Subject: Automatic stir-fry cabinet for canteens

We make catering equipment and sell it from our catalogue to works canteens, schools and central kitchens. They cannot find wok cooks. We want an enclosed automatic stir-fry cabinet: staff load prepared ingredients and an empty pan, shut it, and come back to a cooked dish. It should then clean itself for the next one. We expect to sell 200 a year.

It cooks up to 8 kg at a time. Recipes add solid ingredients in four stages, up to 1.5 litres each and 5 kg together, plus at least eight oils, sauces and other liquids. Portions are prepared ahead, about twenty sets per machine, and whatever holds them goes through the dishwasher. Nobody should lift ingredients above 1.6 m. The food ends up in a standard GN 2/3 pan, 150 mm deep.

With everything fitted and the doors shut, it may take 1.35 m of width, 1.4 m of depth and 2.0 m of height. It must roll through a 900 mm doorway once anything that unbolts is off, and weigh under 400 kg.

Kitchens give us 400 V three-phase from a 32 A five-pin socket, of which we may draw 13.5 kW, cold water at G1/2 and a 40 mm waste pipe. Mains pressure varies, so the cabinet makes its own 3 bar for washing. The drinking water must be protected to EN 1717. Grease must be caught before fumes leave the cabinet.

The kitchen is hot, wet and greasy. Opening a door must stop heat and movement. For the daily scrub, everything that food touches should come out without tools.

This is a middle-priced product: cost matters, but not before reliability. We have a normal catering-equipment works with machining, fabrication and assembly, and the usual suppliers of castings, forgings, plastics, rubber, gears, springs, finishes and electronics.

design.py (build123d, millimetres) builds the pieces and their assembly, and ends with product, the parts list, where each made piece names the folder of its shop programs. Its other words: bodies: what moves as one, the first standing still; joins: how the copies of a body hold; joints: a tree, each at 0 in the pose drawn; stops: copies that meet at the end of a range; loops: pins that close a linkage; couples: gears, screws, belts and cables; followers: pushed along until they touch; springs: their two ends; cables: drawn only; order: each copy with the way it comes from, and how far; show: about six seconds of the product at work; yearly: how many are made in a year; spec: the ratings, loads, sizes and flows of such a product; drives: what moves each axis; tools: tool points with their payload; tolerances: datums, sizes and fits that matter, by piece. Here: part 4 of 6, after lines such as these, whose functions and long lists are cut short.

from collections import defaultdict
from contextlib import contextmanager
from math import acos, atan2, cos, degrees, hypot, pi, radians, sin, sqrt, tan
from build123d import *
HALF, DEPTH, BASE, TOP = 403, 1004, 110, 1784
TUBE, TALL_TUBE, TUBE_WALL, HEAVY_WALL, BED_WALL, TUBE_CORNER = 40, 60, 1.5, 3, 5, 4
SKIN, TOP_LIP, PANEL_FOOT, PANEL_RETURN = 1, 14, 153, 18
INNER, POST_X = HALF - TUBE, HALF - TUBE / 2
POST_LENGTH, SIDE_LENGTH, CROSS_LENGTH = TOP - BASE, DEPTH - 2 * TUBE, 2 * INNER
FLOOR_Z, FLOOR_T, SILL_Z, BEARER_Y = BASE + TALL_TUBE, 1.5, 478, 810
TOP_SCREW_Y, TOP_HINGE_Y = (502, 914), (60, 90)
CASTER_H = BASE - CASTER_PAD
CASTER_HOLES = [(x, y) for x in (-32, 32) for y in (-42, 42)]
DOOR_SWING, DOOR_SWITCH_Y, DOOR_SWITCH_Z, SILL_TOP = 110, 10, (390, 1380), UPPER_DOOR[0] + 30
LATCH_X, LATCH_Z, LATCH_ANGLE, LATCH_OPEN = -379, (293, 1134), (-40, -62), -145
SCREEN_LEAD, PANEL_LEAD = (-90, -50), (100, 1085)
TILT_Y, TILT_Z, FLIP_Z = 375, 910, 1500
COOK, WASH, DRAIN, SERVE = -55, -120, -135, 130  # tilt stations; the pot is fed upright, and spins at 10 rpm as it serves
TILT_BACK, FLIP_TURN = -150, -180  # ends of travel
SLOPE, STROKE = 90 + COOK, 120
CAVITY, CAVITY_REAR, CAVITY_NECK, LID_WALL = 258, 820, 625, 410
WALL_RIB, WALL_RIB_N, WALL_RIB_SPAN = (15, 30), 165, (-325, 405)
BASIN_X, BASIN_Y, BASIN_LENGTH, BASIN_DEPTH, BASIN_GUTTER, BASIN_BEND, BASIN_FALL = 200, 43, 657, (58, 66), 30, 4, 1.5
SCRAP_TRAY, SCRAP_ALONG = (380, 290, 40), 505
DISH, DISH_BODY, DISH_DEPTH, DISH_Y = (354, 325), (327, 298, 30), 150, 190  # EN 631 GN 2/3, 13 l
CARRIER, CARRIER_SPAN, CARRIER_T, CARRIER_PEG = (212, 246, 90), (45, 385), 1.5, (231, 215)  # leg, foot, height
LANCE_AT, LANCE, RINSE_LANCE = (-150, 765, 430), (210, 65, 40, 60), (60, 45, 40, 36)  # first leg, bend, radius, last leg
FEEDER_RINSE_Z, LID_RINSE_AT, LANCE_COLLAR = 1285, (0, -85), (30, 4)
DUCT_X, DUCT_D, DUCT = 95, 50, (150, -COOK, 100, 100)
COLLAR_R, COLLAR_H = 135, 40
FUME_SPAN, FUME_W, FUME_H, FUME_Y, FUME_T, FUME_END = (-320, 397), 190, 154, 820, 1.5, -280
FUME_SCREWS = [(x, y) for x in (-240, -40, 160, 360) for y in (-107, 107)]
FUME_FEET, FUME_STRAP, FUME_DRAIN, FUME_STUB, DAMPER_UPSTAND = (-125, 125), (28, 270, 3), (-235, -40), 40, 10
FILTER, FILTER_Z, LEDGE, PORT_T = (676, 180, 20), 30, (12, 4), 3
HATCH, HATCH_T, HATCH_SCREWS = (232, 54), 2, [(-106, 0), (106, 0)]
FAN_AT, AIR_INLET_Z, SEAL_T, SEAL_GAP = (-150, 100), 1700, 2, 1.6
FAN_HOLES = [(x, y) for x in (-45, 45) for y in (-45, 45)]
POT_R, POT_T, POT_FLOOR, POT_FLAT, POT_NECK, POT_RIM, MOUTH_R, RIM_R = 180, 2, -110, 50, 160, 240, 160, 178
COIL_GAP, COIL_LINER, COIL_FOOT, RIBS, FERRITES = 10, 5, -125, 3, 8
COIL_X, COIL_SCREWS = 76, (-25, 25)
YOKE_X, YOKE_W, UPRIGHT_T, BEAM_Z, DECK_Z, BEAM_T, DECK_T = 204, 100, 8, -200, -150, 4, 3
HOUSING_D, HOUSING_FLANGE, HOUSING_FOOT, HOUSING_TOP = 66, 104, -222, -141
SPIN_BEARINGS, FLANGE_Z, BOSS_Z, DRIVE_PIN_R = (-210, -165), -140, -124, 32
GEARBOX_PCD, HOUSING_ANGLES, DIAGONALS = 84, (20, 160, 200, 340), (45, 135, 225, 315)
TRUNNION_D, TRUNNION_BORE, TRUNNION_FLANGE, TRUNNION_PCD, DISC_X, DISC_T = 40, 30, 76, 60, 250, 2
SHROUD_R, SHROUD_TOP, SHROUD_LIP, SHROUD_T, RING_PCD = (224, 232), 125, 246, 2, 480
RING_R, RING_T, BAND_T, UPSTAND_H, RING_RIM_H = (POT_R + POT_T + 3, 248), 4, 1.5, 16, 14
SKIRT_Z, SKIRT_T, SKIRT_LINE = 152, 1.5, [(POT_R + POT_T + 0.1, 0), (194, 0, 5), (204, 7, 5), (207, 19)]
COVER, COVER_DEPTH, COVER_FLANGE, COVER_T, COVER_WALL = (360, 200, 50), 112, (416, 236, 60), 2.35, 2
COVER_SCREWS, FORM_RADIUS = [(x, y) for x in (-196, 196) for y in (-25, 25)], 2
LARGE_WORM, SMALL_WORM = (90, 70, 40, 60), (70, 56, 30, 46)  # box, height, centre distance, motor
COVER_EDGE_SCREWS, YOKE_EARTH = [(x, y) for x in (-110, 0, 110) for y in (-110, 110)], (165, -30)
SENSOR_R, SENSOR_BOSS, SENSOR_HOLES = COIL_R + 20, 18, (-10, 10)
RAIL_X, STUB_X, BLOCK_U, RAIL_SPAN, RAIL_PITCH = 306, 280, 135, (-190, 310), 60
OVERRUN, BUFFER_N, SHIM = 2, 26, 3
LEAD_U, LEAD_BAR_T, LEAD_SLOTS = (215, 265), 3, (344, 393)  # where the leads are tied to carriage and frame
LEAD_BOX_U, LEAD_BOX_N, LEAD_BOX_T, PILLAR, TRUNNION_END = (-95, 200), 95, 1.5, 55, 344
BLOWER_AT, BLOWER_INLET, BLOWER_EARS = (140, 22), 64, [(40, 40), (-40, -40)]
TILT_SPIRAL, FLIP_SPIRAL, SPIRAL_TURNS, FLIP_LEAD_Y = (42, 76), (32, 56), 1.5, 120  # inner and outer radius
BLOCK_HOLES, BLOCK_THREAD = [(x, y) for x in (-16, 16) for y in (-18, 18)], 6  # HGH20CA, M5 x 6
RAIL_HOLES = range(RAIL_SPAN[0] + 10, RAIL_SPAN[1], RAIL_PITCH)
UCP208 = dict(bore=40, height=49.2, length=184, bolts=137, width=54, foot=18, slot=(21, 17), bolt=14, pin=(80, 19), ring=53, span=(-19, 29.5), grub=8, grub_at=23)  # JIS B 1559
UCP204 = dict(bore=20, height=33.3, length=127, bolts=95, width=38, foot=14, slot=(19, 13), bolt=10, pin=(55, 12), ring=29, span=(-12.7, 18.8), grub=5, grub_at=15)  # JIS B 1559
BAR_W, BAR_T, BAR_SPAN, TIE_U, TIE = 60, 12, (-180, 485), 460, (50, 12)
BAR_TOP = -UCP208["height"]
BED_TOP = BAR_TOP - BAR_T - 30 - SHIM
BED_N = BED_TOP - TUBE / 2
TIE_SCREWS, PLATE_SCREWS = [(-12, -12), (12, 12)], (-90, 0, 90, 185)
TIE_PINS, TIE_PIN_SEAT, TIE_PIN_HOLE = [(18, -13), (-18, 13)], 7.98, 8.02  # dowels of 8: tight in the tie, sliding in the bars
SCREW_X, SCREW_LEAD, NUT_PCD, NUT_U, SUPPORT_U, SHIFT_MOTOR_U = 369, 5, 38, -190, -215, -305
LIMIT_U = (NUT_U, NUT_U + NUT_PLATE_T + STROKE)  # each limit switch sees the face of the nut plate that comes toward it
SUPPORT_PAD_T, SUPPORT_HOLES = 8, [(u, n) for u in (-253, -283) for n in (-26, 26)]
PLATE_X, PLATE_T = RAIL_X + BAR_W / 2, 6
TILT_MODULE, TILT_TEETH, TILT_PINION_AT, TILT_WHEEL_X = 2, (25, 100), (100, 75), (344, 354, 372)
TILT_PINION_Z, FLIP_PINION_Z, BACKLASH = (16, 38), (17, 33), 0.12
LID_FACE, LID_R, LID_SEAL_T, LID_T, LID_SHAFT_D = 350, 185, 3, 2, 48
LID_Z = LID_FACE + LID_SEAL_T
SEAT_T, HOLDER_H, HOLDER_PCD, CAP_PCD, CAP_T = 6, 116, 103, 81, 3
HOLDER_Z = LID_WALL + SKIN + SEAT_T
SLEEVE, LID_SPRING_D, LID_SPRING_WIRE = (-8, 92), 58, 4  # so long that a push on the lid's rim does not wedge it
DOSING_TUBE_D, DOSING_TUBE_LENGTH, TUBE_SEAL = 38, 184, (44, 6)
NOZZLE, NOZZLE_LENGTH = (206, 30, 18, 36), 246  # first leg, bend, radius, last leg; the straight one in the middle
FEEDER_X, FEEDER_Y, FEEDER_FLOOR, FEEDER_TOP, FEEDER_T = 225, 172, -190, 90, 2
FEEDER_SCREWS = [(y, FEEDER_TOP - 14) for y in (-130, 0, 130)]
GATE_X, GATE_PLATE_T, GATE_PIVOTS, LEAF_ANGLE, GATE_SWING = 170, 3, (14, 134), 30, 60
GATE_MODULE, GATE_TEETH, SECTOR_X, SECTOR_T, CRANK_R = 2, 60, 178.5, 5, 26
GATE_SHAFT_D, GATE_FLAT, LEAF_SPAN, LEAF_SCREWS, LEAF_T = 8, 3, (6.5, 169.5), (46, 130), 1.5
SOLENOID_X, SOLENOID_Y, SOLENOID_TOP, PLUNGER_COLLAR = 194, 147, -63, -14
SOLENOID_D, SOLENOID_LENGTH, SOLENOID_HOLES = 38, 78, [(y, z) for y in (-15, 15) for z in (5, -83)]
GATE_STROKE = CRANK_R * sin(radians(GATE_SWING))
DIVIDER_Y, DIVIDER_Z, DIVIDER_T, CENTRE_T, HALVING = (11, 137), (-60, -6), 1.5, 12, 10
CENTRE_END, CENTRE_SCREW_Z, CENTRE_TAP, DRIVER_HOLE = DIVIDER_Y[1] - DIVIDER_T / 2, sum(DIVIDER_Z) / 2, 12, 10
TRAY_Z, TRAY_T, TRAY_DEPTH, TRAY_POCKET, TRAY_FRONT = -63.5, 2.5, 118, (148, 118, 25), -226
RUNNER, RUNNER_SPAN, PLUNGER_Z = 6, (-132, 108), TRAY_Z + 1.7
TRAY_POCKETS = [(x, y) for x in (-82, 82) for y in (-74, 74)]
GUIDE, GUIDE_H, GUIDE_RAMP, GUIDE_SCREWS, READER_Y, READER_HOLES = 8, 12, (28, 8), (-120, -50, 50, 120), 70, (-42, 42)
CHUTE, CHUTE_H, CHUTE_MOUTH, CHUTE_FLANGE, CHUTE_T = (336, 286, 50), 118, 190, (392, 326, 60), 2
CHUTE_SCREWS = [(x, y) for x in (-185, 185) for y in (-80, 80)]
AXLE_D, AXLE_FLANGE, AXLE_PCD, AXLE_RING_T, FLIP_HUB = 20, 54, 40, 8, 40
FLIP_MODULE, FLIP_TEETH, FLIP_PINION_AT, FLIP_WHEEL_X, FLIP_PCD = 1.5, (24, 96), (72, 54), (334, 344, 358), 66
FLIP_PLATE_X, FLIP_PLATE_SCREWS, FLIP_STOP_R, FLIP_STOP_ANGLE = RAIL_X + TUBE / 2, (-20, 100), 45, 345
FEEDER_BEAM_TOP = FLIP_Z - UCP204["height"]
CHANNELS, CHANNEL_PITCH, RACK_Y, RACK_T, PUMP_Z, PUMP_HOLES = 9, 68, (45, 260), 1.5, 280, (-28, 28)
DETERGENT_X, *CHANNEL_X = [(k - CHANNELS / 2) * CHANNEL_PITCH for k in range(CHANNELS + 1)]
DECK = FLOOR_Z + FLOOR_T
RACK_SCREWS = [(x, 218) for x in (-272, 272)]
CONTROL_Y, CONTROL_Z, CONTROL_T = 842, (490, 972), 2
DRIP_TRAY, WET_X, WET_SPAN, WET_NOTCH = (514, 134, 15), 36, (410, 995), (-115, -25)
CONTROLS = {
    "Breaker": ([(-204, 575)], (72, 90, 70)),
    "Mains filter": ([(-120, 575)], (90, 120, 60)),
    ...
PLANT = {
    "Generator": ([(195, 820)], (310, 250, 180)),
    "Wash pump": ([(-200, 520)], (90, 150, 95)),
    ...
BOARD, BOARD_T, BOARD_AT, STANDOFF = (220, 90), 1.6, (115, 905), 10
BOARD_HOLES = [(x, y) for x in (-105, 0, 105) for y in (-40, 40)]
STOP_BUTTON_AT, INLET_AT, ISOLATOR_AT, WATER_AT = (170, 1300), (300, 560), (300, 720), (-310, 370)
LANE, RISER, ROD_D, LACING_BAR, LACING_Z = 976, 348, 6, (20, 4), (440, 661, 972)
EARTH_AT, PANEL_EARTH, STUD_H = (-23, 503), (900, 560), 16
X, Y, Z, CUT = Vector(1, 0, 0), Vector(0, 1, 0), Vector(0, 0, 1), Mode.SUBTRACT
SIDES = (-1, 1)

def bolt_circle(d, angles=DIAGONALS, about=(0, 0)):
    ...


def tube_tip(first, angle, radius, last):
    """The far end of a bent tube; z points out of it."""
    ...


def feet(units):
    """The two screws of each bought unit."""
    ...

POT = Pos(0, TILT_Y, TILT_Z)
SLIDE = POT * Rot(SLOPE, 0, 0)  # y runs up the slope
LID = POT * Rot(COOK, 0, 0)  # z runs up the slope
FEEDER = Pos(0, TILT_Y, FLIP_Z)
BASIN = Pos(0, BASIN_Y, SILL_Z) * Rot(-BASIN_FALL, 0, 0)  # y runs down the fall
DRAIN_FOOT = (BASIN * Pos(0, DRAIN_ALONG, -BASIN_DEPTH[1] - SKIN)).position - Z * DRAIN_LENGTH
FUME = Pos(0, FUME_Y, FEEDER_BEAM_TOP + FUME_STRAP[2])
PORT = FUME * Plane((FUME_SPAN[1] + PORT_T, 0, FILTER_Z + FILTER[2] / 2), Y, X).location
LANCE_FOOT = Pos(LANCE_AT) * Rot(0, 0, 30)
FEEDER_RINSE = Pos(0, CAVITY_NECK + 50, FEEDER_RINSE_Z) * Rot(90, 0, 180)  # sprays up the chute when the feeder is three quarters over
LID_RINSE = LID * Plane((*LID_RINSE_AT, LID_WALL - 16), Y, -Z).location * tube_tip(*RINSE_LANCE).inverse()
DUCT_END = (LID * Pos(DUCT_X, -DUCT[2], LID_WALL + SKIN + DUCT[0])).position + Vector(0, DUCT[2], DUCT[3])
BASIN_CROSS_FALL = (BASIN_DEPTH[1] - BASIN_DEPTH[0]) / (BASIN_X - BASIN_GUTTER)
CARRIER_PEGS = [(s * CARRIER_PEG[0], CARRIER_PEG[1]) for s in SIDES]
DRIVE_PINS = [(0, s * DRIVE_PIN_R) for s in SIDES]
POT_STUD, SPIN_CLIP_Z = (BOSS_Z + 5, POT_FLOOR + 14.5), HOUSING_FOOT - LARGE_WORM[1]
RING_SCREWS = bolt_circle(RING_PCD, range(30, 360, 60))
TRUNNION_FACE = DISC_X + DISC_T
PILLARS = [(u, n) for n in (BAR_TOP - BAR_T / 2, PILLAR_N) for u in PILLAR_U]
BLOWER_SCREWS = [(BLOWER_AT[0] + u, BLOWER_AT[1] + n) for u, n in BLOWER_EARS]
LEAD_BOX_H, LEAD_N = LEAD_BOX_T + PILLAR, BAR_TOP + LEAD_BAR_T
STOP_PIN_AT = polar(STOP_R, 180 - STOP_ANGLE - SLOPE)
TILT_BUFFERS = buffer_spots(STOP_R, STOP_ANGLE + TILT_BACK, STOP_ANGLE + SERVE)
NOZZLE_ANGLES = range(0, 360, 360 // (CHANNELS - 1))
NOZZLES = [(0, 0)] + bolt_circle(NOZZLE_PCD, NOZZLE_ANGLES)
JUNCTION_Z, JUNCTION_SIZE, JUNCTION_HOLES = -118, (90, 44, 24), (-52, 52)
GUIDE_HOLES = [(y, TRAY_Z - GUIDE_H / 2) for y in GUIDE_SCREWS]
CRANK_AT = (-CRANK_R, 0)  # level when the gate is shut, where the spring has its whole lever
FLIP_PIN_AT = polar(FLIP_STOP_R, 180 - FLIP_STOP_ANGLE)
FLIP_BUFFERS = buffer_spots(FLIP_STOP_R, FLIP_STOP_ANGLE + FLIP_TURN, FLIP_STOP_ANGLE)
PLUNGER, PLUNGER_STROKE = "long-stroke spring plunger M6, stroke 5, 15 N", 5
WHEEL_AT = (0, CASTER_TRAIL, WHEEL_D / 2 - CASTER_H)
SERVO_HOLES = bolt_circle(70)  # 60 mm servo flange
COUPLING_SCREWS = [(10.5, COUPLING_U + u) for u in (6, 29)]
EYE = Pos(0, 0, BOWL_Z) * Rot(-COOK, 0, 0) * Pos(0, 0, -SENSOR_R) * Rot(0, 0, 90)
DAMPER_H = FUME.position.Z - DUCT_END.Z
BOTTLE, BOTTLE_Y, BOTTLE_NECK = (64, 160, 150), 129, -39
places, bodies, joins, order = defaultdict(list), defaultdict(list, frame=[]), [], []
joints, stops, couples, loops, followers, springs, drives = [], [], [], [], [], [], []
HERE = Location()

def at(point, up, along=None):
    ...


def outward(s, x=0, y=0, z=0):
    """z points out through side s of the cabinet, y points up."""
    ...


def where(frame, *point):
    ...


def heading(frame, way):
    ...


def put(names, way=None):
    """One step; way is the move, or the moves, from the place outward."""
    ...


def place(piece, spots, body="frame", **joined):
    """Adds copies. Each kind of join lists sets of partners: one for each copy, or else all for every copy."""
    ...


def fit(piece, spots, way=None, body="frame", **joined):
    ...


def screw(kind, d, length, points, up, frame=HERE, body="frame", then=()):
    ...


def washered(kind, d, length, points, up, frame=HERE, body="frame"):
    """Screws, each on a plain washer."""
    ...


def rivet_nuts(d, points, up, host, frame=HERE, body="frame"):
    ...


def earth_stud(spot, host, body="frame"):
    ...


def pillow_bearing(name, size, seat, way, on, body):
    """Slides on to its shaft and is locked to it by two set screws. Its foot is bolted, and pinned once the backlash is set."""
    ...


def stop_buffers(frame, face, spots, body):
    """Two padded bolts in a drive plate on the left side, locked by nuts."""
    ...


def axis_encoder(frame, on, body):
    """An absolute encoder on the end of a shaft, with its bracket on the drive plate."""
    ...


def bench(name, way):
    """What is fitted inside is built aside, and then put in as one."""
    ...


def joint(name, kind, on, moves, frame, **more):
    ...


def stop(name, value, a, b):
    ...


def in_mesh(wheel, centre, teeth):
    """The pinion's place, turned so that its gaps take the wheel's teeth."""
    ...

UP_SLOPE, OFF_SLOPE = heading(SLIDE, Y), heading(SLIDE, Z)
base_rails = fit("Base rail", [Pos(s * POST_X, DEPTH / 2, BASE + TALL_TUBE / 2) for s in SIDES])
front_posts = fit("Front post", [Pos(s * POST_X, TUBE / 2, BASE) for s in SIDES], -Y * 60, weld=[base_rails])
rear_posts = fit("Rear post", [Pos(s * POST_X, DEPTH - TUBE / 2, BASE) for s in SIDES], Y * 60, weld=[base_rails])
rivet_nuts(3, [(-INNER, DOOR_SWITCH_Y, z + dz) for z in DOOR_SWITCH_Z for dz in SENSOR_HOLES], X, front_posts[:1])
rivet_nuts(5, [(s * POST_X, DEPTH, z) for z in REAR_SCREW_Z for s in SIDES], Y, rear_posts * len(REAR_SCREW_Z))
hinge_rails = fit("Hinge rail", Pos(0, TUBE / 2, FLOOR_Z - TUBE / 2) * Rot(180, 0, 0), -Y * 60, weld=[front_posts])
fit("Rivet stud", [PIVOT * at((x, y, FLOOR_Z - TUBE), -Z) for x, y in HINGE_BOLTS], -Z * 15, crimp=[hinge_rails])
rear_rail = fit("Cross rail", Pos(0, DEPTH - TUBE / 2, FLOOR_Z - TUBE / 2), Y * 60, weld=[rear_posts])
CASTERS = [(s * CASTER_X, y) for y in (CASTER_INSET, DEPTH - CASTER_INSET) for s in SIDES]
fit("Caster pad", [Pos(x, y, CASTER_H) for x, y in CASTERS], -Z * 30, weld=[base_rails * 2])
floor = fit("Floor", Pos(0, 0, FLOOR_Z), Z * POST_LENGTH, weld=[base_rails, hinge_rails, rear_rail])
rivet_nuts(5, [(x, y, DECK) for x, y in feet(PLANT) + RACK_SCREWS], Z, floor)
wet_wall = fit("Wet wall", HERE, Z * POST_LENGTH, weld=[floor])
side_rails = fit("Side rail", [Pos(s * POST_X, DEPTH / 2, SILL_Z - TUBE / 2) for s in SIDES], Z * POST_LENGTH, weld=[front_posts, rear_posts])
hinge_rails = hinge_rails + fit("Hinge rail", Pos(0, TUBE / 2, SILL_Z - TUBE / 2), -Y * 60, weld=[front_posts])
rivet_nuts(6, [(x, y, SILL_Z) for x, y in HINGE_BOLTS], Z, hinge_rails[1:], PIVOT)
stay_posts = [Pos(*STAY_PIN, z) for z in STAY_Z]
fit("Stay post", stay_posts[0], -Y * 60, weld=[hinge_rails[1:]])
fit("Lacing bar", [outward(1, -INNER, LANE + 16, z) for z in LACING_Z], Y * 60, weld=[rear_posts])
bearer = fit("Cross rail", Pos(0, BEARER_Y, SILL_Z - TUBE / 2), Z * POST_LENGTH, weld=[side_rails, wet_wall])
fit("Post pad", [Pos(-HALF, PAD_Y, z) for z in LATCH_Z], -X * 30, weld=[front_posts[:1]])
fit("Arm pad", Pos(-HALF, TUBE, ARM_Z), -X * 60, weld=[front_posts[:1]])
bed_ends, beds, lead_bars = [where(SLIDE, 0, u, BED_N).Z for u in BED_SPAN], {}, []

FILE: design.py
for k, s in enumerate(SIDES):
    stubs = [fit("Stub", [Pos(min(s * STUB_X, s * INNER), y, z) for z in (bed_z, FEEDER_BEAM_TOP - TUBE / 2)], Y * way, weld=[[posts[k]]])
             for y, bed_z, way, posts in zip((TUBE / 2, DEPTH - TUBE / 2), bed_ends, (-60, 60), (front_posts, rear_posts))]
    bed = beds[s] = fit("Rail bed", SLIDE * Pos(s * RAIL_X, 0, BED_N), X * s * 150, weld=[[pair[0] for pair in stubs]])
    track = SLIDE * Pos(s * RAIL_X, 0, BED_TOP)
    fit("Rail stop", [track * at((0, u, 0), Y * e, -X * e) for e, u in zip(SIDES, RAIL_SPAN)], X * s * 150, weld=[bed])
    lead_bars += fit("Lead bar", SLIDE * at((0, LEAD_U[1], BED_N - TUBE / 2), -Z, X * s), X * s * 150, weld=[bed])
    beam = fit("Feeder beam", Pos(s * RAIL_X, TILT_Y, FEEDER_BEAM_TOP - TUBE / 2), X * s * 150, weld=[[pair[1] for pair in stubs]])
    rivet_nuts(UCP204["bolt"], [(s * RAIL_X, TILT_Y + e * UCP204["bolts"] / 2, FEEDER_BEAM_TOP) for e in SIDES], Z, beam)
    rivet_nuts(5, [(s * RAIL_X, FUME_Y + y, FEEDER_BEAM_TOP) for y in FUME_FEET], Z, beam)
    if s < 0:
        rivet_nuts(6, [(-FLIP_PLATE_X, TILT_Y + y, FEEDER_BEAM_TOP - TUBE / 2) for y in FLIP_PLATE_SCREWS], -X, beam)
lead_bars += fit("Lead bar", Pos(0, TILT_Y + FLIP_LEAD_Y, FEEDER_BEAM_TOP), X * 150, weld=[beam])
support_pad = fit("Support pad", SLIDE * Pos(RAIL_X + TUBE / 2, 0, BED_N), X * 100, weld=[bed])
top_rails = fit("Top rail", [Pos(s * POST_X, DEPTH / 2, TOP - TUBE / 2) for s in SIDES], Z * 60, weld=[front_posts, rear_posts])
for s, rail in zip(SIDES, top_rails):
    rivet_nuts(5, [(s * POST_X, y, TOP) for y in TOP_SCREW_Y + TOP_HINGE_Y], Z, [rail])

# ---- Cavity
with bench("cavity", Z * POST_LENGTH):
    back = fit("Cavity back", HERE)
    fit("Lid seat", LID * Pos(0, 0, LID_WALL + SKIN), UP_SLOPE * 300, weld=[back])
    fit("Fume collar", LID * Pos(0, 0, LID_WALL - COLLAR_H), UP_SLOPE * -300, weld=[back])
    duct = fit("Fume duct", LID * Pos(DUCT_X, 0, LID_WALL + SKIN), UP_SLOPE * 300, weld=[back])
    control_plate = fit("Control plate", Pos(0, CONTROL_Y, 0), Y * 60, weld=[back])
    rivet_nuts(5, [(x, CONTROL_Y, z) for x, z in feet(CONTROLS)], Y, control_plate)
    MAIN_EARTH = earth_stud(at((EARTH_AT[0], CONTROL_Y, EARTH_AT[1]), Y), control_plate)
    cavity_floor = fit("Cavity floor", Pos(0, 0, SILL_Z), -Z * 60, weld=[back])
    fit("Dowel 8x22", [Pos(x, y, SILL_Z + SKIN) for x, y in CARRIER_PEGS], [Z * 10, -Y * 260], weld=[cavity_floor])
    with bench("basin", -Z * 60):
        basin = fit("Basin", BASIN, weld=[cavity_floor])
        fit("Basin front", BASIN, -Y * 30, weld=[basin, cavity_floor])
        fit("Basin back", BASIN * Pos(0, BASIN_LENGTH + SKIN, 0), Y * 30, weld=[basin, cavity_floor])
        drain = fit("Drain", Pos(DRAIN_FOOT), -Z * 60, weld=[basin])
    lances = []
    for piece, legs, foot, way, wall, seat in (
        ("Wash lance", LANCE, LANCE_FOOT, [Z * 60, -Y * 800], cavity_floor, at((*LANCE_AT[:2], SILL_Z), -Z)),
        ("Rinse lance", RINSE_LANCE, LID_RINSE, UP_SLOPE * 300, back, LID * Pos(*LID_RINSE_AT, LID_WALL + SKIN)),
        ("Rinse lance", RINSE_LANCE, FEEDER_RINSE, -Y * 700, back, at((0, CAVITY_NECK + SKIN, FEEDER_RINSE_Z), Y)),
    ):
        collar = fit("Lance collar", seat, heading(seat, Z) * 300, weld=[wall])
        lances.append((fit(piece, foot, way, weld=[collar]), foot, legs))
    DRIP_FLOOR = Pos(0, CAVITY_REAR + SKIN + DRIP_TRAY[1] / 2, CONTROL_Z[1] + 1)
    drip_tray = fit("Drip tray", DRIP_FLOOR * Rot(180, 0, 0), Y * 160, weld=[back])
    walls = [fit("Cavity side", Pos(min(s * CAVITY, s * (CAVITY + SKIN)), 0, 0), X * s * 60, weld=[back, cavity_floor])[0] for s in SIDES]
    for s, wall in zip(SIDES, walls):  # stitch-welded with the wall clamped flat
        fit("Wall rib", [SLIDE * Pos(s * (CAVITY + SKIN + WALL_RIB[0] / 2), 0, e * WALL_RIB_N) for e in SIDES], X * s * 30, weld=[[wall]])
joins += [[cavity_floor[0], rail, "weld"] for rail in (hinge_rails[1], bearer[0])]
header = fit("Cross rail", Pos(0, TUBE / 2, TOP - TUBE / 2), Z * 60, weld=[front_posts, back])
fit("Cross rail", Pos(0, DEPTH - TUBE / 2, TOP - TUBE / 2), Z * 60, weld=[rear_posts])
fascia = fit("Fascia", HERE, -Y * 60, weld=[front_posts, hinge_rails, header, walls])
fit("Sill bead", outward(1, 2 - CAVITY, ROD_D / 2, SILL_TOP - 1.5), [Z * 10, -Y * 60], weld=[fascia])
fit("Stay post", stay_posts[1], [-Z * 10, -Y * 60], weld=[back])
for lance, foot, legs in lances:
    tip = foot * tube_tip(*legs)
    fit("Spray nozzle", tip, [heading(tip, Z) * 50, -Y * 700])
    fit("Pipe union", foot, [heading(foot, -Z) * 25, Y * 350], crimp=[lance])
SCRAP_Z = (SCRAP_TRAY[0] / 2 - 2 * SKIN - BASIN_GUTTER) * BASIN_CROSS_FALL - BASIN_DEPTH[1]
fit("Scrap tray", BASIN * Pos(0, SCRAP_ALONG, SCRAP_Z) * Rot(180, 0, 0), [Z * 125, -Y * 750], rests=[basin])
# The pot parks on the lid while the dish is changed, which leaves room to lift the dish over the sill.
carrier = fit("Dish carrier", Pos(0, 0, SILL_Z + SKIN), [Z * 45, -Y * 420], rests=[cavity_floor])
fit("Dish", Pos(0, DISH_Y, SILL_Z + SKIN + CARRIER[2] + 1), [Z * 100, -Y * 420], rests=[carrier])

# ---- Casters
for k, (x, y) in enumerate(CASTERS, 1):
    top = Pos(x, y, CASTER_H) * Rot(0, 0, 0 if y < DEPTH / 2 else 180)
    axle = top * at(WHEEL_AT, X)
    put(place("Caster plate", top) + place("Caster fork", top, f"caster {k}") + place("Caster wheel", axle, f"wheel {k}"), -Z * 60)
    for s in SIDES:
        screw("Hex bolt", 8, 12, [(u, v, -3) for u, v in CASTER_HOLES if u * s > 0], -Z, top, then=[heading(top, X) * s * 80])
    joint(f"swivel {k}", "hinge", "frame", f"caster {k}", top)
    joint(f"wheel {k}", "hinge", f"caster {k}", f"wheel {k}", axle)

# ---- Lid
HOLDER = LID * Pos(0, 0, HOLDER_Z)
with bench("lid holder", [UP_SLOPE * 60, Y * 320]):
    holder = fit("Lid holder", HOLDER)
    with bench("lid bearing", UP_SLOPE * -110):
        lid_sleeve = fit("Lid sleeve", HOLDER, body="lid sleeve")
        put(place("Lid bearing outer", HOLDER, press=[holder]) + place("Lid bearing inner", HOLDER, "lid sleeve", press=[lid_sleeve]), UP_SLOPE * 110)
        fit("Circlip 55", HOLDER * Pos(0, 0, 13), UP_SLOPE * 100, "lid sleeve")
screw("Cap screw", 5, 12, [(x, y, 7) for x, y in bolt_circle(HOLDER_PCD)], Z, HOLDER)
with bench("lid", [UP_SLOPE * -170, -Y * 800]):
    lid = fit("Lid", LID * Pos(0, 0, LID_Z), body="lid")
    lid_shaft = fit("Lid shaft", LID * Pos(0, 0, LID_Z), UP_SLOPE * 30, "lid", weld=[lid])
    fit("Tube seal", LID * Pos(0, 0, LID_Z + LID_T), UP_SLOPE * -30, "lid", press=[lid_shaft])
    lid_seal = fit("Lid seal", LID * Pos(0, 0, LID_FACE), UP_SLOPE * -30, "lid", glue=[lid])
    lid_spring = fit("Lid spring", LID * Pos(0, 0, LID_Z + LID_T), UP_SLOPE * 180, "lid")
stop_ring = fit("Circlip 48", HOLDER * Pos(0, 0, SLEEVE[1]), UP_SLOPE * 60, "lid")
with bench("dosing head", [UP_SLOPE * 195, Y * 260]):
    tube = fit("Dosing tube", LID * Pos(0, 0, LID_Z + LID_T))
    fit("Holder cap", HOLDER * Pos(0, 0, HOLDER_H), UP_SLOPE * 30, weld=[tube])
    discs = [fit("Nozzle disc", LID * Pos(0, 0, LID_Z + z), UP_SLOPE * 30 * e, weld=[tube]) for e, z in zip(SIDES, (0, LID_T + DOSING_TUBE_LENGTH))]
    splay = [LID * Pos(u, v, LID_Z) * Rot(0, 0, angle + 90) for (u, v), angle in zip(NOZZLES[1:], NOZZLE_ANGLES)]
    nozzles = fit("Centre nozzle", LID * Pos(0, 0, LID_Z), UP_SLOPE * 260, weld=discs) + fit("Nozzle", splay, UP_SLOPE * 260, weld=discs)
    HOSE_ENDS = [end * Rot(180, 0, 0) for end in (LID * Pos(0, 0, LID_Z + NOZZLE_LENGTH), *[spot * tube_tip(*NOZZLE) for spot in splay])]
    for nozzle, end in zip(nozzles, HOSE_ENDS):
        fit("Hose union", end, heading(end, -Z) * 40, crimp=[[nozzle]])
screw("Cap screw", 4, 10, [(x, y, HOLDER_H + CAP_T) for x, y in bolt_circle(CAP_PCD)], Z, HOLDER)
joint("lid spin", "hinge", "frame", "lid sleeve", HOLDER)
joint("lid float", "slide", "lid sleeve", "lid", HOLDER, range=[0, LID_WALL - COLLAR_H - LID_Z - LID_T])
stop("lid float", 0, stop_ring[0], lid_sleeve[0])
springs.append({"copy": lid_spring[0], "from": ["lid", where(LID, 0, 0, LID_Z + LID_T)], "to": ["lid sleeve", where(HOLDER, 0, 0, SLEEVE[0])]})

# ---- Shift axis
SPINDLE = SLIDE * at((SCREW_X, 0, BED_N), Y, X)
BAR_BOTTOM = BAR_TOP - BAR_T
# One ground jig spans both welded beds and the pad. Their holes are drilled from it and the three seats are cast against it, true to 0.02.
fit("Support shim", SLIDE * Pos(RAIL_X + TUBE / 2 + SUPPORT_PAD_T, 0, BED_N), glue=[support_pad])
order[-1]["in_place"] = "poured"
for s in SIDES:
    bed_top = SLIDE * Pos(s * RAIL_X, 0, BED_TOP)
    track = bed_top * Pos(0, 0, SHIM)
    fit("Rail shim", bed_top, glue=[beds[s]])
    order[-1]["in_place"] = "poured"
    buffers = [fit("Shift buffer", bed_top * at((0, u, BUFFER_N), -Y * e), [UP_SLOPE * -12 * e, X * s * 150])[0] for e, u in zip(SIDES, RAIL_SPAN)]
    blocks = place("Guide block", [track * Pos(0, e * BLOCK_U, 0) for e in SIDES], "carriage")
    put(place("Guide rail", track) + blocks, X * s * 150)
    for covered in (False, True):
        screw("Cap screw", 5, 16, [(0, u, 9) for u in RAIL_HOLES if covered == (abs(abs(u) - BLOCK_U) < RAIL_PITCH / 2)], Z, track, then=[OFF_SLOPE * 25, X * s * 150])
    order[-1]["aside"] = {name: UP_SLOPE * RAIL_PITCH for name in blocks}
LIMITS = [SLIDE * outward(1, RAIL_X + TUBE / 2, u, BED_N) for u in LIMIT_U]
fit("Proximity switch", LIMITS, X * 100)
for spot in LIMITS:
    screw("Button screw", 3, 8, [(0, y, 4) for y in SENSOR_HOLES], Z, spot)


def carriage_bar(s):
    bar = fit("Carriage bar", SLIDE * Pos(s * RAIL_X, 0, BAR_TOP), body="carriage")
    lead_bars.extend(fit("Lead bar", SLIDE * at((0, LEAD_U[0], BAR_TOP), Z, X * s), OFF_SLOPE * 20, "carriage", weld=[bar]))
    return bar


with bench("trailing bar", -X * 150):
    carriage_bar(-1)
with bench("driven bar", X * 150):
    bar = carriage_bar(1)
    fit("Nut plate", SLIDE * Pos(SCREW_X, BAR_SPAN[0], BED_N), UP_SLOPE * -30, "carriage", weld=[bar])
    spindle = place("Ball screw", SPINDLE, "shift screw")
    ball_nut = place("Ball nut", SPINDLE, "carriage")
    put(spindle + ball_nut, UP_SLOPE * -180)
    screw("Cap screw", 5, 20, [(x, y, NUT_U - 10) for x, y in bolt_circle(NUT_PCD)], -Z, SPINDLE, "carriage")
    put(place("Screw support", SPINDLE) + place("Support ring", SPINDLE, "shift screw"), UP_SLOPE * -70)
    fit("Lock nut", SPINDLE * Pos(0, 0, SUPPORT_U - 31), UP_SLOPE * -80, "shift screw")
    coupling = fit("Coupling", SPINDLE, UP_SLOPE * -70, "shift screw", clamp=[spindle])
    shift_motor = place("Shift motor", SPINDLE * Pos(0, 0, SHIFT_MOTOR_U)) + place("Shift rotor", SPINDLE * Pos(0, 0, SHIFT_MOTOR_U), "shift screw", clamp=[coupling])
    put(shift_motor, UP_SLOPE * -50)
    screw("Cap screw", 3, 12, [(4, y, z) for y, z in COUPLING_SCREWS], X, SPINDLE, "shift screw")
    screw("Cap screw", 5, 16, [(x, y, SHIFT_MOTOR_U - 8) for x, y in SERVO_HOLES], -Z, SPINDLE)
for s in SIDES:
    washered("Cap screw", 5, 18, [(s * RAIL_X + x, e * BLOCK_U + u, BAR_TOP) for e in SIDES for x, u in BLOCK_HOLES], Z, SLIDE, "carriage")
screw("Cap screw", 6, 20, [(-22, n, u) for u, n in SUPPORT_HOLES], X, SPINDLE)
# The tie draws the trailing bar along, and two dowels at each end keep the carriage square.
# Their holes are reamed through tie and bar together on the rails' jig, and then eased in the bar; the three stay a set.
with bench("tie", [OFF_SLOPE * -12, X * 760]):
    tie = fit("Carriage tie", SLIDE * Pos(0, TIE_U, BAR_BOTTOM - TIE[1] / 2), body="carriage")
    fit("Dowel 8x22", [SLIDE * Pos(s * RAIL_X + x, TIE_U + u, BAR_BOTTOM - TIE[1]) for s in SIDES for x, u in TIE_PINS], OFF_SLOPE * 30, "carriage", press=[tie])
for s in SIDES:
    screw("Cap screw", 6, 25, [(s * RAIL_X + x, TIE_U + u, BAR_TOP) for x, u in TIE_SCREWS], Z, SLIDE, "carriage", [X * s * 150])
joint("shift", "slide", "frame", "carriage", LID, range=[-OVERRUN, STROKE + OVERRUN], after={"tilt": COOK})
joint("shift screw", "hinge", "frame", "shift screw", SPINDLE * Pos(0, 0, SUPPORT_U))
for value, a, b in zip((-OVERRUN, STROKE + OVERRUN), blocks, buffers):
    stop("shift", value, a, b)
couples.append({"follows": "shift screw", "drive": "shift", "ratio": -360 / SCREW_LEAD, "between": spindle + ball_nut, "unit": True})
drives.append({"joint": "shift", "by": shift_motor, "rated": 720, "peak": 2100, "speed": 50, "brake": True})  # 0.64 N m on a lead of 5

# ---- Pot unit
with bench("pot unit", -Y * 700):
    beam = fit("Yoke beam", POT * Pos(0, 0, BEAM_Z), body="cradle")
    rivet_nuts(6, [(x, y, BEAM_Z) for x, y in bolt_circle(GEARBOX_PCD, HOUSING_ANGLES)], -Z, beam, POT, "cradle")
    rivet_nuts(5, [(x, y, BEAM_Z) for x, y in COVER_SCREWS], -Z, beam, POT, "cradle")
    deck = fit("Yoke deck", POT * Pos(0, 0, DECK_Z - DECK_T), Z * 30, "cradle", weld=[beam])
    for s in SIDES:
        fit("Yoke upright", POT * outward(s, YOKE_X), X * s * 30, "cradle", weld=[beam, deck])
    brackets = fit("Coil bracket", [POT * Pos(s * COIL_X, 0, (COIL_FOOT + DECK_Z) / 2) for s in SIDES], Z * 280, "cradle", weld=[deck])
    rivet_nuts(5, [(s * COIL_X, y, COIL_FOOT) for y in COIL_SCREWS for s in SIDES], Z, brackets * 2, POT, "cradle")
    earth_stud(POT * Pos(*YOKE_EARTH, DECK_Z), deck, "cradle")
    with bench("spindle", -Z * 130):
        housing = fit("Spin housing", POT, body="cradle")
        races = place("Spin bearing inner", [POT * Pos(0, 0, z) for z in SPIN_BEARINGS], "pot")
        for race, z, s in zip(races, SPIN_BEARINGS, SIDES):
            put([race] + place("Spin bearing outer", POT * Pos(0, 0, z), "cradle", press=[housing]), Z * s * 40)
        fit("Spin shaft", POT, Z * 170, "pot", press=[races])
        fit("Circlip 25", POT * Pos(0, 0, SPIN_BEARINGS[0] - 1.2), -Z * 90, "pot")
        fit("Shaft seal", POT * Pos(0, 0, HOUSING_TOP - 7), Z * 60, "cradle", press=[housing])
        fit("Spin key", POT, X * 60, "pot")
        fit("Flange key", POT, X * 60, "pot")
    screw("Countersunk screw", 6, 35, [(x, y, HOUSING_FOOT) for x, y in bolt_circle(GEARBOX_PCD, HOUSING_ANGLES)], -Z, POT, "cradle")
    spin_motor = place("Spin gearmotor", POT * Pos(0, 0, HOUSING_FOOT) * Rot(0, 0, 180), "cradle") + place("Spin output", POT * Pos(0, 0, HOUSING_FOOT), "pot")
    put(spin_motor, -Z * 90)
    fit("Circlip 18", POT * Pos(0, 0, SPIN_CLIP_Z - 1.2), -Z * 20, "pot")
    screw("Cap screw", 6, 80, [(x, y, HOUSING_FOOT - LARGE_WORM[1]) for x, y in bolt_circle(GEARBOX_PCD)], -Z, POT, "cradle")
    with bench("drive flange", Z * 250):
        flange = fit("Drive flange", POT, body="pot")
        fit("Dowel 8x22", [POT * Pos(x, y, FLANGE_Z) for x, y in DRIVE_PINS], Z * 30, "pot", weld=[flange])
    ferrites = [POT * Rot(0, 0, (k + 0.5) * 360 / FERRITES) for k in range(FERRITES)]
    put([place(f"Coil {piece}", POT, "cradle")[0] for piece in ("former", "winding", "liner")] + place("Ferrite bar", ferrites, "cradle"), Z * 250)
    screw("Button screw", 5, 16, [(s * COIL_X, y, COIL_FOOT + 4) for s in SIDES for y in COIL_SCREWS], Z, POT, "cradle")
    fit("Heat sensor", POT * EYE, heading(EYE, -Z) * 60, "cradle")
    screw("Button screw", 3, 8, [(0, y, 0) for y in SENSOR_HOLES], -Z, POT * EYE, "cradle")
    with bench("shroud", -Z * 450):
        shroud = fit("Shroud", POT, body="cradle")
        rivet_nuts(4, [(x, y, BEAM_Z - SHROUD_T) for x, y in COVER_EDGE_SCREWS], -Z, shroud, POT, "cradle")
    fit("Drive cover", POT * Pos(0, 0, BEAM_Z - SHROUD_T), -Z * 130, "cradle")
    for d, length, spots in ((5, 16, COVER_SCREWS), (4, 12, COVER_EDGE_SCREWS)):
        screw("Button screw", d, length, [(x, y, BEAM_Z - SHROUD_T - COVER_T) for x, y in spots], -Z, POT, "cradle")
    with bench("shroud ring", Z * 110):
        crown = fit("Shroud ring", POT * Pos(0, 0, SHROUD_TOP), body="cradle")
        fit("Ring upstand", POT * Pos(0, 0, SHROUD_TOP + RING_T), Z * 30, "cradle", weld=[crown])
        fit("Ring rim", POT * Pos(0, 0, SHROUD_TOP - RING_RIM_H), -Z * 30, "cradle", weld=[crown])
        fit("Heat shield", POT, -Z * 30, "cradle", glue=[crown])
    screw("Button screw", 3, 6, [(x, y, SHROUD_TOP - SHROUD_T) for x, y in RING_SCREWS], -Z, POT, "cradle")
    with bench("pot", Z * 280):
        pot = fit("Pot", POT, body="pot")
        fit("Pot boss", POT, -Z * 30, "pot", weld=[pot])
        fit("Pot skirt", POT * Pos(0, 0, SKIRT_Z) * Rot(180, 0, 0), Z * 130, "pot", weld=[pot])
        for k in range(RIBS):
            rib = POT * Rot(0, 0, 90 + k * 360 / RIBS)
            fit("Pot rib", rib, [heading(rib, -X) * 40, Z * 360], "pot", weld=[pot])
    fit("Pot washer", POT * Pos(0, 0, POT_FLOOR), Z * 380, "pot")
    fit("Pot nut", POT * Pos(0, 0, POT_FLOOR + 1.5), Z * 380, "pot")
    for s in SIDES:
        fit("Trunnion pad", POT * outward(s), X * s * 60, "cradle")  # a bead of sealant closes the shroud round it
        disc = fit("Wall disc", POT * outward(s, DISC_X), X * s * 30, "cradle")
        fit("Wall seal", POT * outward(s, TRUNNION_FACE), X * s * 30, "cradle", glue=[disc])
joint("tilt", "hinge", "carriage", "cradle", POT * outward(1), range=[TILT_BACK, SERVE])
joint("spin", "hinge", "cradle", "pot", POT * Pos(0, 0, SPIN_BEARINGS[1]))
followers.append({"joint": "lid float", "between": lid_seal + pot, "toward": -1})
drives.append({"joint": "spin", "by": spin_motor, "rated": 18, "peak": 36, "speed": 360})  # 0.64 N m x 40 x 0.7

# ---- Tilt axis
for s, piece in zip(SIDES, ("Drive trunnion", "Cable trunnion")):
    trunnion = fit(piece, POT * outward(s), X * s * 180, "cradle")
    screw("Cap screw", 8, 60, [(x, y, TRUNNION_FACE + 10) for x, y in bolt_circle(TRUNNION_PCD)], Z, POT * outward(s), "cradle")
    pillow_bearing("Tilt bearing", UCP208, SLIDE * outward(s, RAIL_X), X * s * 140, "carriage", "cradle")
# The blower sends 12 l/s of dry air through the trunnion and over the coil: 450 W warm it by 31 K.
PLENUM = SLIDE * outward(1, PLATE_X)
with bench("lead box", X * 80):
    lead_box = fit("Lead box", PLENUM, body="carriage")
    rivet_nuts(4, [(u, n, LEAD_BOX_T) for u, n in BLOWER_SCREWS], Z, lead_box, PLENUM, "carriage")
    fit("Coil blower", PLENUM * Pos(*BLOWER_AT, LEAD_BOX_T), X * 70, "carriage")
    screw("Button screw", 4, 12, [(u, n, LEAD_BOX_T + 3) for u, n in BLOWER_SCREWS], Z, PLENUM, "carriage", [X * 60])
    fit("Box pillar", [PLENUM * Pos(u, n, LEAD_BOX_T) for u, n in PILLARS[2:]], X * 70, "carriage")
    fit("Nut M6", [PLENUM * at((u, n, 0), -Z) for u, n in PILLARS[2:]], -X * 20, "carriage")
fit("Box pillar", [PLENUM * Pos(u, n, LEAD_BOX_T) for u, n in PILLARS[:2]], X * 80, "carriage")
fit("Lead seal", PLENUM * at((LEAD_BOX_U[1] - LEAD_BOX_T, 0, 0), -X, Z), X * 80, "carriage", glue=[lead_box])
fit("Lead bush", POT * outward(1, TRUNNION_END), X * 80, "cradle", press=[trunnion])
fit("Lead box cover", PLENUM * Pos(0, 0, LEAD_BOX_H), X * 30, "carriage")
screw("Button screw", 6, 10, [(u, n, LEAD_BOX_H + LEAD_BOX_T) for u, n in PILLARS], Z, PLENUM, "carriage")
TILT_WHEEL, PLATE_FACE = POT * outward(-1), PLATE_X + PLATE_T
TILT_PINION = in_mesh(TILT_WHEEL, where(SLIDE, -PLATE_X, *TILT_PINION_AT), TILT_TEETH)
with bench("tilt drive", -X * 160):
    fit("Tilt plate", SLIDE * Pos(-PLATE_FACE, 0, 0), body="carriage")
    tilt_motor = place("Tilt gearmotor", SLIDE * outward(-1, PLATE_X, *TILT_PINION_AT), "carriage") + place("Tilt output", TILT_PINION, "tilt pinion")
    put(tilt_motor, X * 60)
    screw("Cap screw", 6, 16, [(-PLATE_FACE, u, n) for u, n in bolt_circle(GEARBOX_PCD, about=TILT_PINION_AT)], -X, SLIDE, "carriage")
    tilt_buffers = stop_buffers(SLIDE, PLATE_FACE, TILT_BUFFERS, "carriage")
    tilt_pinion = fit("Tilt pinion", TILT_PINION, -X * 40, "tilt pinion")
    fit("Circlip 18", TILT_PINION * Pos(0, 0, TILT_PINION_Z[1]), -X * 20, "tilt pinion")
screw("Cap screw", 6, 16, [(-PLATE_FACE, u, BAR_TOP - BAR_T / 2) for u in PLATE_SCREWS], -X, SLIDE, "carriage")
with bench("tilt wheel", -X * 80):
    tilt_wheel = fit("Tilt wheel", TILT_WHEEL, body="cradle")
    stop_pin = fit("Stop pin", TILT_WHEEL * Pos(*STOP_PIN_AT, TILT_WHEEL_X[0]), -X * 40, "cradle", press=[tilt_wheel])
order.insert(-2, {"put": place("Tilt key", TILT_WHEEL, "cradle"), "path": [-Y * 15, -X * 80]})
fit("Circlip 35", TILT_WHEEL * Pos(0, 0, TILT_WHEEL_X[2]), -X * 50, "cradle")
axis_encoder(SLIDE, "carriage", "cradle")
joint("tilt pinion", "hinge", "carriage", "tilt pinion", at(TILT_PINION.position, X))
for value, buffer in zip((TILT_BACK, SERVE), tilt_buffers):
    stop("tilt", value, stop_pin[0], buffer)
couples.append({"follows": "tilt pinion", "drive": "tilt", "ratio": -TILT_TEETH[1] / TILT_TEETH[0], "between": tilt_pinion + tilt_wheel})
drives.append({"joint": "tilt", "by": tilt_motor, "rated": 100, "peak": 200, "speed": 60, "brake": True})  # 1.27 N m x 200 x 0.6, held down by the drive

# ---- Feeder
GATE_FACE = GATE_X + GATE_PLATE_T
GATES = {name: corner for name, corner in zip("ABCD", [(sx, sy) for sy in SIDES for sx in SIDES])}


def gate_leaf(body, sx, y, toward, piece, gate_plate):
    """One leaf on its shaft, with its sector; gives the sector and its frame."""
    pivot = Vector(0, y, 0)
    along = toward * cos(radians(LEAF_ANGLE)) + Z * sin(radians(LEAF_ANGLE))
    flat = toward * sin(radians(LEAF_ANGLE)) - Z * cos(radians(LEAF_ANGLE))
    wheel = FEEDER * at(pivot + X * sx * SECTOR_X, toward.cross(Z), toward)
    fit("Gate bush", FEEDER * outward(sx, GATE_FACE, y), X * sx * 70, "feeder", press=[gate_plate])
    fit("Gate shaft", FEEDER * at(pivot, X * sx, flat), X * sx * 240, body)
    fit("Gate leaf", FEEDER * at(pivot + X * sx * sum(LEAF_SPAN) / 2 + flat * GATE_FLAT, flat, along.cross(flat)), -Z * 190, body)
    screw("Button screw", 3, 6, [pivot + X * sx * x + flat * (GATE_FLAT + LEAF_T) for x in LEAF_SCREWS], flat, FEEDER, body)
    with bench(f"sector of {body}", X * sx * 60):
        names = fit(piece, wheel, body=body)
        if piece == "Crank sector":
            fit("Crank pin", at(where(wheel, *CRANK_AT, 0) - X * sx * SECTOR_T / 2, X * sx), X * sx * 30, body, weld=[names])
    fit("E-clip", FEEDER * at(pivot + X * sx * (SECTOR_X + SECTOR_T / 2), X * sx, Z), [-Z * 12, X * sx * 60], body)
    return names, wheel


# A gate's spring holds it shut under a full chamber with 33 N, and rises to 45 N. The solenoid pulls it open with 45 N and holds it with 105 N.
with bench("feeder", -Y * 620):
    hood = fit("Feeder hood", FEEDER * Pos(0, 0, FEEDER_TOP), body="feeder")
    rivet_nuts(4, [(x, y, FEEDER_TOP) for x, y in CHUTE_SCREWS], Z, hood, FEEDER, "feeder")
    for s in SIDES:
        rivet_nuts(4, [(s * (FEEDER_X - FEEDER_T), y, z) for y, z in FEEDER_SCREWS], X * s, hood, FEEDER, "feeder")
    with bench("chambers", -Z * 250):
        dividers = fit("Chamber wall", [FEEDER * Pos(0, s * y + DIVIDER_T / 2, sum(DIVIDER_Z) / 2) for s in SIDES for y in DIVIDER_Y], body="feeder")
        gate_plates = {s: fit("Gate plate", FEEDER * Pos(min(s * GATE_X, s * GATE_FACE), 0, 0), X * s * 30, "feeder", weld=[dividers, hood]) for s in SIDES}
    fit("Centre wall", FEEDER, Z * 170, "feeder")
    for s in SIDES:
        screw("Button screw", 4, 12, [(0, s * (CENTRE_END + DIVIDER_T), CENTRE_SCREW_Z)], Y * s, FEEDER, "feeder")
    for name, (sx, sy) in GATES.items():
        gate, mate, rod = f"gate {name}", f"gate {name} mate", f"gate {name} rod"
        idle, idle_frame = gate_leaf(mate, sx, sy * GATE_PIVOTS[0], Y * sy, "Idle sector", gate_plates[sx])
        crank, crank_frame = gate_leaf(gate, sx, sy * GATE_PIVOTS[1], -Y * sy, "Crank sector", gate_plates[sx])
        pin = where(crank_frame, *CRANK_AT, 0)
        coil = FEEDER * at((sx * SOLENOID_X, sy * SOLENOID_Y, SOLENOID_TOP), Z, X * sx)
        with bench(f"solenoid {name}", X * sx * 70):
            solenoid = fit("Solenoid", coil, body="feeder")
            spring = fit("Gate spring", coil, Z * 30, "feeder")
            solenoid = solenoid + fit("Solenoid rod", coil, Z * 90, rod)
        screw("Button screw", 3, 5, [(-19, y, z) for y, z in SOLENOID_HOLES], X, coil, "feeder")
        joint(gate, "hinge", "feeder", gate, crank_frame, range=[0, GATE_SWING])
        joint(mate, "hinge", "feeder", mate, at(idle_frame.position, heading(crank_frame, Z)))
        joint(rod, "slide", "feeder", rod, coil, range=[-GATE_STROKE, 0])
        couples.append({"follows": mate, "drive": gate, "ratio": -1, "between": idle + crank})
        loops.append({"between": [rod, gate], "type": "slot", "at": pin + X * sx * (SOLENOID_X - SECTOR_X), "axis": X, "along": Y})
        springs.append({"copy": spring[0], "from": ["feeder", coil.position], "to": [rod, where(coil, 0, 0, PLUNGER_COLLAR - SOLENOID_TOP)]})
        drives.append({"joint": gate, "by": solenoid, "rated": 0.45, "peak": 0.85, "speed": 300})
    for s in SIDES:
        fit("Tray guide", FEEDER * Pos(min(s * GATE_X, s * (GATE_X - GUIDE)), 0, 0), -Z * 100, "feeder")
        screw("Button screw", 3, 8, [(s * GATE_FACE, y, z) for y, z in GUIDE_HOLES], X * s, FEEDER, "feeder")
    JUNCTION = FEEDER * outward(1, GATE_FACE, 0, JUNCTION_Z)
    fit("Junction box", JUNCTION, X * 70, "feeder")
    screw("Button screw", 3, 5, [(u, 0, 2) for u in JUNCTION_HOLES], Z, JUNCTION, "feeder")
    tray = fit("Tray", FEEDER * Pos(0, 0, TRAY_Z + TRAY_T), -Y * 400, "tray")
    for s, side in zip(SIDES, ("left", "right")):
        seat = FEEDER * outward(s, GATE_X, 0, PLUNGER_Z)
        detent = place("Plunger pin", seat, f"{side} detent")
        put(place("Plunger body", seat, "feeder") + detent, X * s * 70)
        fit("Nut M6", seat * Pos(0, 0, GATE_PLATE_T), X * s * 70, "feeder")
        joint(f"{side} detent", "slide", "feeder", f"{side} detent", seat, range=[0, PLUNGER_STROKE])
        followers.append({"joint": f"{side} detent", "between": detent + tray, "toward": -1})
    with bench("shell", -Z * 300):
        shell = fit("Feeder shell", FEEDER, body="feeder")
        rings = fit("Axle ring", [FEEDER * outward(s, FEEDER_T - FEEDER_X) for s in SIDES], Z * 130, "feeder", weld=[shell])
        fit("Axle bush", FEEDER * outward(-1, FEEDER_T + AXLE_RING_T - FEEDER_X), [-X * 15, Z * 130], "feeder", press=[rings[:1]])
        fit("Tray runner", [FEEDER * Pos(x, 0, FEEDER_FLOOR + FEEDER_T) for x, _ in TRAY_POCKETS[::2]], Z * 260, "feeder", weld=[shell])
        rivet_nuts(3, [(x, READER_Y, FEEDER_FLOOR) for x in READER_HOLES], -Z, shell, FEEDER, "feeder")
    for s in SIDES:
        screw("Button screw", 4, 10, [(s * FEEDER_X, y, z) for y, z in FEEDER_SCREWS], X * s, FEEDER, "feeder")
    READER = FEEDER * at((0, READER_Y, FEEDER_FLOOR), -Z, X)
    fit("Tray reader", READER, -Z * 30, "feeder")
    screw("Button screw", 3, 10, [(u, 0, 2) for u in READER_HOLES], Z, READER, "feeder")
    fit("Chute", FEEDER * Pos(0, 0, FEEDER_TOP), Z * 30, "feeder")
    screw("Button screw", 4, 10, [(x, y, FEEDER_TOP + CHUTE_T) for x, y in CHUTE_SCREWS], Z, FEEDER, "feeder")
for s, piece, wall in zip(SIDES, ("Drive axle", "Cable axle"), walls):
    fit(piece, FEEDER * outward(s), X * s * 200, "feeder")
    screw("Cap screw", 5, 16, [(x, y, FEEDER_X + 6) for x, y in bolt_circle(AXLE_PCD)], Z, FEEDER * outward(s), "feeder")
    fit("Axle seal", FEEDER * outward(s, CAVITY + SKIN), X * s * 160, glue=[[wall]])
    pillow_bearing("Flip bearing", UCP204, FEEDER * outward(s, RAIL_X), X * s * 130, "frame", "feeder")

FLIP_WHEEL, FLIP_FACE = FEEDER * outward(-1), FLIP_PLATE_X + PLATE_T
FLIP_PINION = in_mesh(FLIP_WHEEL, where(FEEDER, -FLIP_PLATE_X, *FLIP_PINION_AT), FLIP_TEETH)
with bench("flip drive", -X * 160):
    fit("Flip plate", FEEDER * Pos(-FLIP_FACE, 0, 0))
    flip_motor = place("Flip gearmotor", FEEDER * outward(-1, FLIP_PLATE_X, *FLIP_PINION_AT)) + place("Flip output", FLIP_PINION, "flip pinion")
    put(flip_motor, X * 60)
    screw("Cap screw", 6, 16, [(-FLIP_FACE, y, z) for y, z in bolt_circle(FLIP_PCD, about=FLIP_PINION_AT)], -X, FEEDER)
    flip_buffers = stop_buffers(FEEDER, FLIP_FACE, FLIP_BUFFERS, "frame")
    flip_pinion = fit("Flip pinion", FLIP_PINION, -X * 40, "flip pinion")
    fit("Circlip 18", FLIP_PINION * Pos(0, 0, FLIP_PINION_Z[1]), -X * 20, "flip pinion")
screw("Cap screw", 6, 16, [(-FLIP_FACE, TILT_Y + y, FEEDER_BEAM_TOP - TUBE / 2) for y in FLIP_PLATE_SCREWS], -X)
fit("Flip key", FLIP_WHEEL, [-Y * 10, -X * 80], "feeder")
with bench("flip wheel", -X * 80):
    flip_wheel = fit("Flip wheel", FLIP_WHEEL, body="feeder")
    flip_pin = fit("Stop pin", FLIP_WHEEL * Pos(*FLIP_PIN_AT, FLIP_WHEEL_X[0]), -X * 40, "feeder", press=[flip_wheel])
fit("Circlip 18", FLIP_WHEEL * Pos(0, 0, FLIP_WHEEL_X[2]), -X * 60, "feeder")
FLIP_ENCODER = axis_encoder(FEEDER * Pos(PLATE_X - FLIP_PLATE_X, 0, 0), "frame", "feeder")
for value, buffer in zip((FLIP_TURN, 0), flip_buffers):
    stop("flip", value, flip_pin[0], buffer)
joints.insert(0, {"name": "flip", "type": "hinge", "on": "frame", "moves": "feeder", "at": FEEDER.position, "axis": X, "range": [FLIP_TURN, 0]})  # backward, so that the tray lies on its stop
joint("flip pinion", "hinge", "frame", "flip pinion", at(FLIP_PINION.position, X))
joint("tray", "slide", "feeder", "tray", FEEDER * at((0, 0, TRAY_Z), -Y), range=[0, 380], comes_out=True, holds_by=detent + tray,
      after={"upper latch": LATCH_OPEN - LATCH_ANGLE[1], "upper door": DOOR_SWING})
couples.append({"follows": "flip pinion", "drive": "flip", "ratio": -FLIP_TEETH[1] / FLIP_TEETH[0], "between": flip_pinion + flip_wheel})
drives.append({"joint": "flip", "by": flip_motor, "rated": 21, "peak": 42, "speed": 60, "brake": True})  # 0.19 N m x 200 x 0.55; the self-locking worm holds it, not a brake

# ---- Fume box, plumbing, dosing and controls
FAN, FUME_RIM = FUME * at((FAN_AT[0], FUME_W / 2, FAN_AT[1]), Y, X), FUME * Pos(0, 0, FUME_H + FUME_T)
FUME_OUTLET = FUME * Pos(*FUME_DRAIN, -FUME_STUB)
fit("Fume valve", Pos(DUCT_END), [Z * 40, Y * 200], press=[duct])  # this and the drain valve have O-ring sockets with grab rings
fit("Damper seal", Pos(DUCT_END + Z * (DAMPER_H - SEAL_GAP)), [Z * 30, Y * 200])
with bench("fume box", [Z * 45, X * 750]):
    box = fit("Fume box", FUME)
    ledges = fit("Filter ledge", [FUME * Pos(0, s * ((FUME_W - LEDGE[0]) / 2 - FUME_T), FILTER_Z - LEDGE[1] / 2) for s in SIDES], Z * 190, weld=[box])
    fit("Fume box end", FUME * Pos(FUME_END - FUME_T / 2, 0, FUME_T), Z * 190, weld=[box])
    filter_port = fit("Filter port", PORT * Pos(0, 0, -PORT_T), X * 30, weld=[box])
    fit("Fume box strap", [FUME * Pos(s * RAIL_X, 0, -FUME_STRAP[2]) for s in SIDES], -Z * 30, weld=[box])
    fume_drain = fit("Fume drain", FUME_OUTLET, -Z * 30, weld=[box])
    rivet_nuts(3, [(x, y, 0) for x, y in FUME_SCREWS], Z, box, FUME_RIM)
    rivet_nuts(3, [(u, v, 0) for u, v in FAN_HOLES], Z, box, FAN)
    rivet_nuts(5, [(u, v, 0) for u, v in HATCH_SCREWS], Z, filter_port, PORT)
    fit("Fume box seal", FUME_RIM, Z * 20)
    fit("Fume box lid", FUME_RIM * Pos(0, 0, SEAL_GAP), Z * 20)
    screw("Button screw", 3, 10, [(x, y, FUME_T + SEAL_GAP) for x, y in FUME_SCREWS], Z, FUME_RIM)
screw("Button screw", 5, 12, [(s * RAIL_X, y, 0) for s in SIDES for y in FUME_FEET], Z, FUME)
fit("Exhaust fan", FAN, Y * 120)
screw("Button screw", 3, 10, [(u, v, 3) for u, v in FAN_HOLES], Z, FAN)
fit("Pipe union", FUME_OUTLET, [-Z * 25, Y * 260], crimp=[fume_drain])
fit("Drain valve", Pos(DRAIN_FOOT), [-Z * 35, Y * 520], press=[drain])
LEAK_SPOTS = [DRIP_FLOOR * Pos(-200, 30, SKIN), Pos(-290, 400, DECK)]
for spot, under, way in zip(LEAK_SPOTS, (drip_tray, floor), (Y * 140, -X * 140)):
    fit("Leak sensor", spot, [Z * 25, way], glue=[under])
for piece, (spots, size) in PLANT.items():
    side = X * (450 if spots[0][0] > 0 else -320)
    fit(piece, [Pos(x, y, DECK) for x, y in spots], [Z * 5, Y * 280 if piece == "Break tank" else side])
    screw("Button screw", 5, 12, [(x, y, DECK + 2) for x, y in feet({piece: (spots, size)})], Z, then=[side])
PUMPS = [at((x, RACK_Y[1] - RACK_T, PUMP_Z), -Y, X) for x in CHANNEL_X]
with bench("pump rack", [Z * 5, -Y * 360]):
    rack = fit("Pump rack", Pos(0, 0, DECK))
    rivet_nuts(3, [where(pump, u, 0, 0) for pump in PUMPS for u in PUMP_HOLES], -Y, rack)
    fit("Dosing pump", PUMPS, -Y * 300)
    screw("Button screw", 3, 10, [where(pump, u, 0, 3) for pump in PUMPS for u in PUMP_HOLES], -Y)
screw("Button screw", 5, 12, [(x, y, DECK + RACK_T) for x, y in RACK_SCREWS], Z)
for x in (*CHANNEL_X, DETERGENT_X):
    spot = Pos(x, BOTTLE_Y, DECK + RACK_T)
    put(place("Bottle", spot, rests=[rack]) + place("Bottle cap", spot), [Z * 30, -Y * 240])
for piece, (spots, _) in CONTROLS.items():
    fit(piece, [at((x, CONTROL_Y, z), Y, -X) for x, z in spots], Y * 180)
screw("Button screw", 5, 12, [(x, CONTROL_Y + 2, z) for x, z in feet(CONTROLS)], Y)
CARD = at((BOARD_AT[0], CONTROL_Y - CONTROL_T + STANDOFF, BOARD_AT[1]), Y, -X)
fit("Standoff", [CARD * Pos(x, y, -STANDOFF) for x, y in BOARD_HOLES], Y * 180, press=[control_plate])
fit("Dosing board", CARD, Y * 180)
screw("Button screw", 3, 6, [(x, y, BOARD_T) for x, y in BOARD_HOLES], Z, CARD)
for z in DOOR_SWITCH_Z:
    fit("Door switch", outward(1, -INNER, DOOR_SWITCH_Y, z), [X * 10, Y * 100, -X * 100])
    screw("Button screw", 3, 12, [(5 - INNER, DOOR_SWITCH_Y, z + dz) for dz in SENSOR_HOLES], X)
for bar, spot in zip(lead_bars, places["Lead bar"]):
    order.append({"put": place("Cable tie", spot, "carriage" if bar in bodies["carriage"] else "frame", tie=[[bar]]), "in_place": "tied"})


# ---- Panels and doors
def panel_mount(piece, spot, t, lock="Panel nut"):
    fit(piece, spot, heading(spot, Z) * 60)
    fit(lock, spot * at((0, 0, -t), -Z), heading(spot, -Z) * 60)


with bench("left panel", -X * 60):
    panel = fit("Left panel", HERE)
    earths = [earth_stud(outward(1, -HALF, *PANEL_EARTH), panel)]
    panel_mount("Cable gland", outward(-1, HALF + SKIN, *PANEL_LEAD), SKIN, "Gland nut")
    panel_mount("Stop button", outward(-1, HALF + SKIN, *STOP_BUTTON_AT), SKIN)
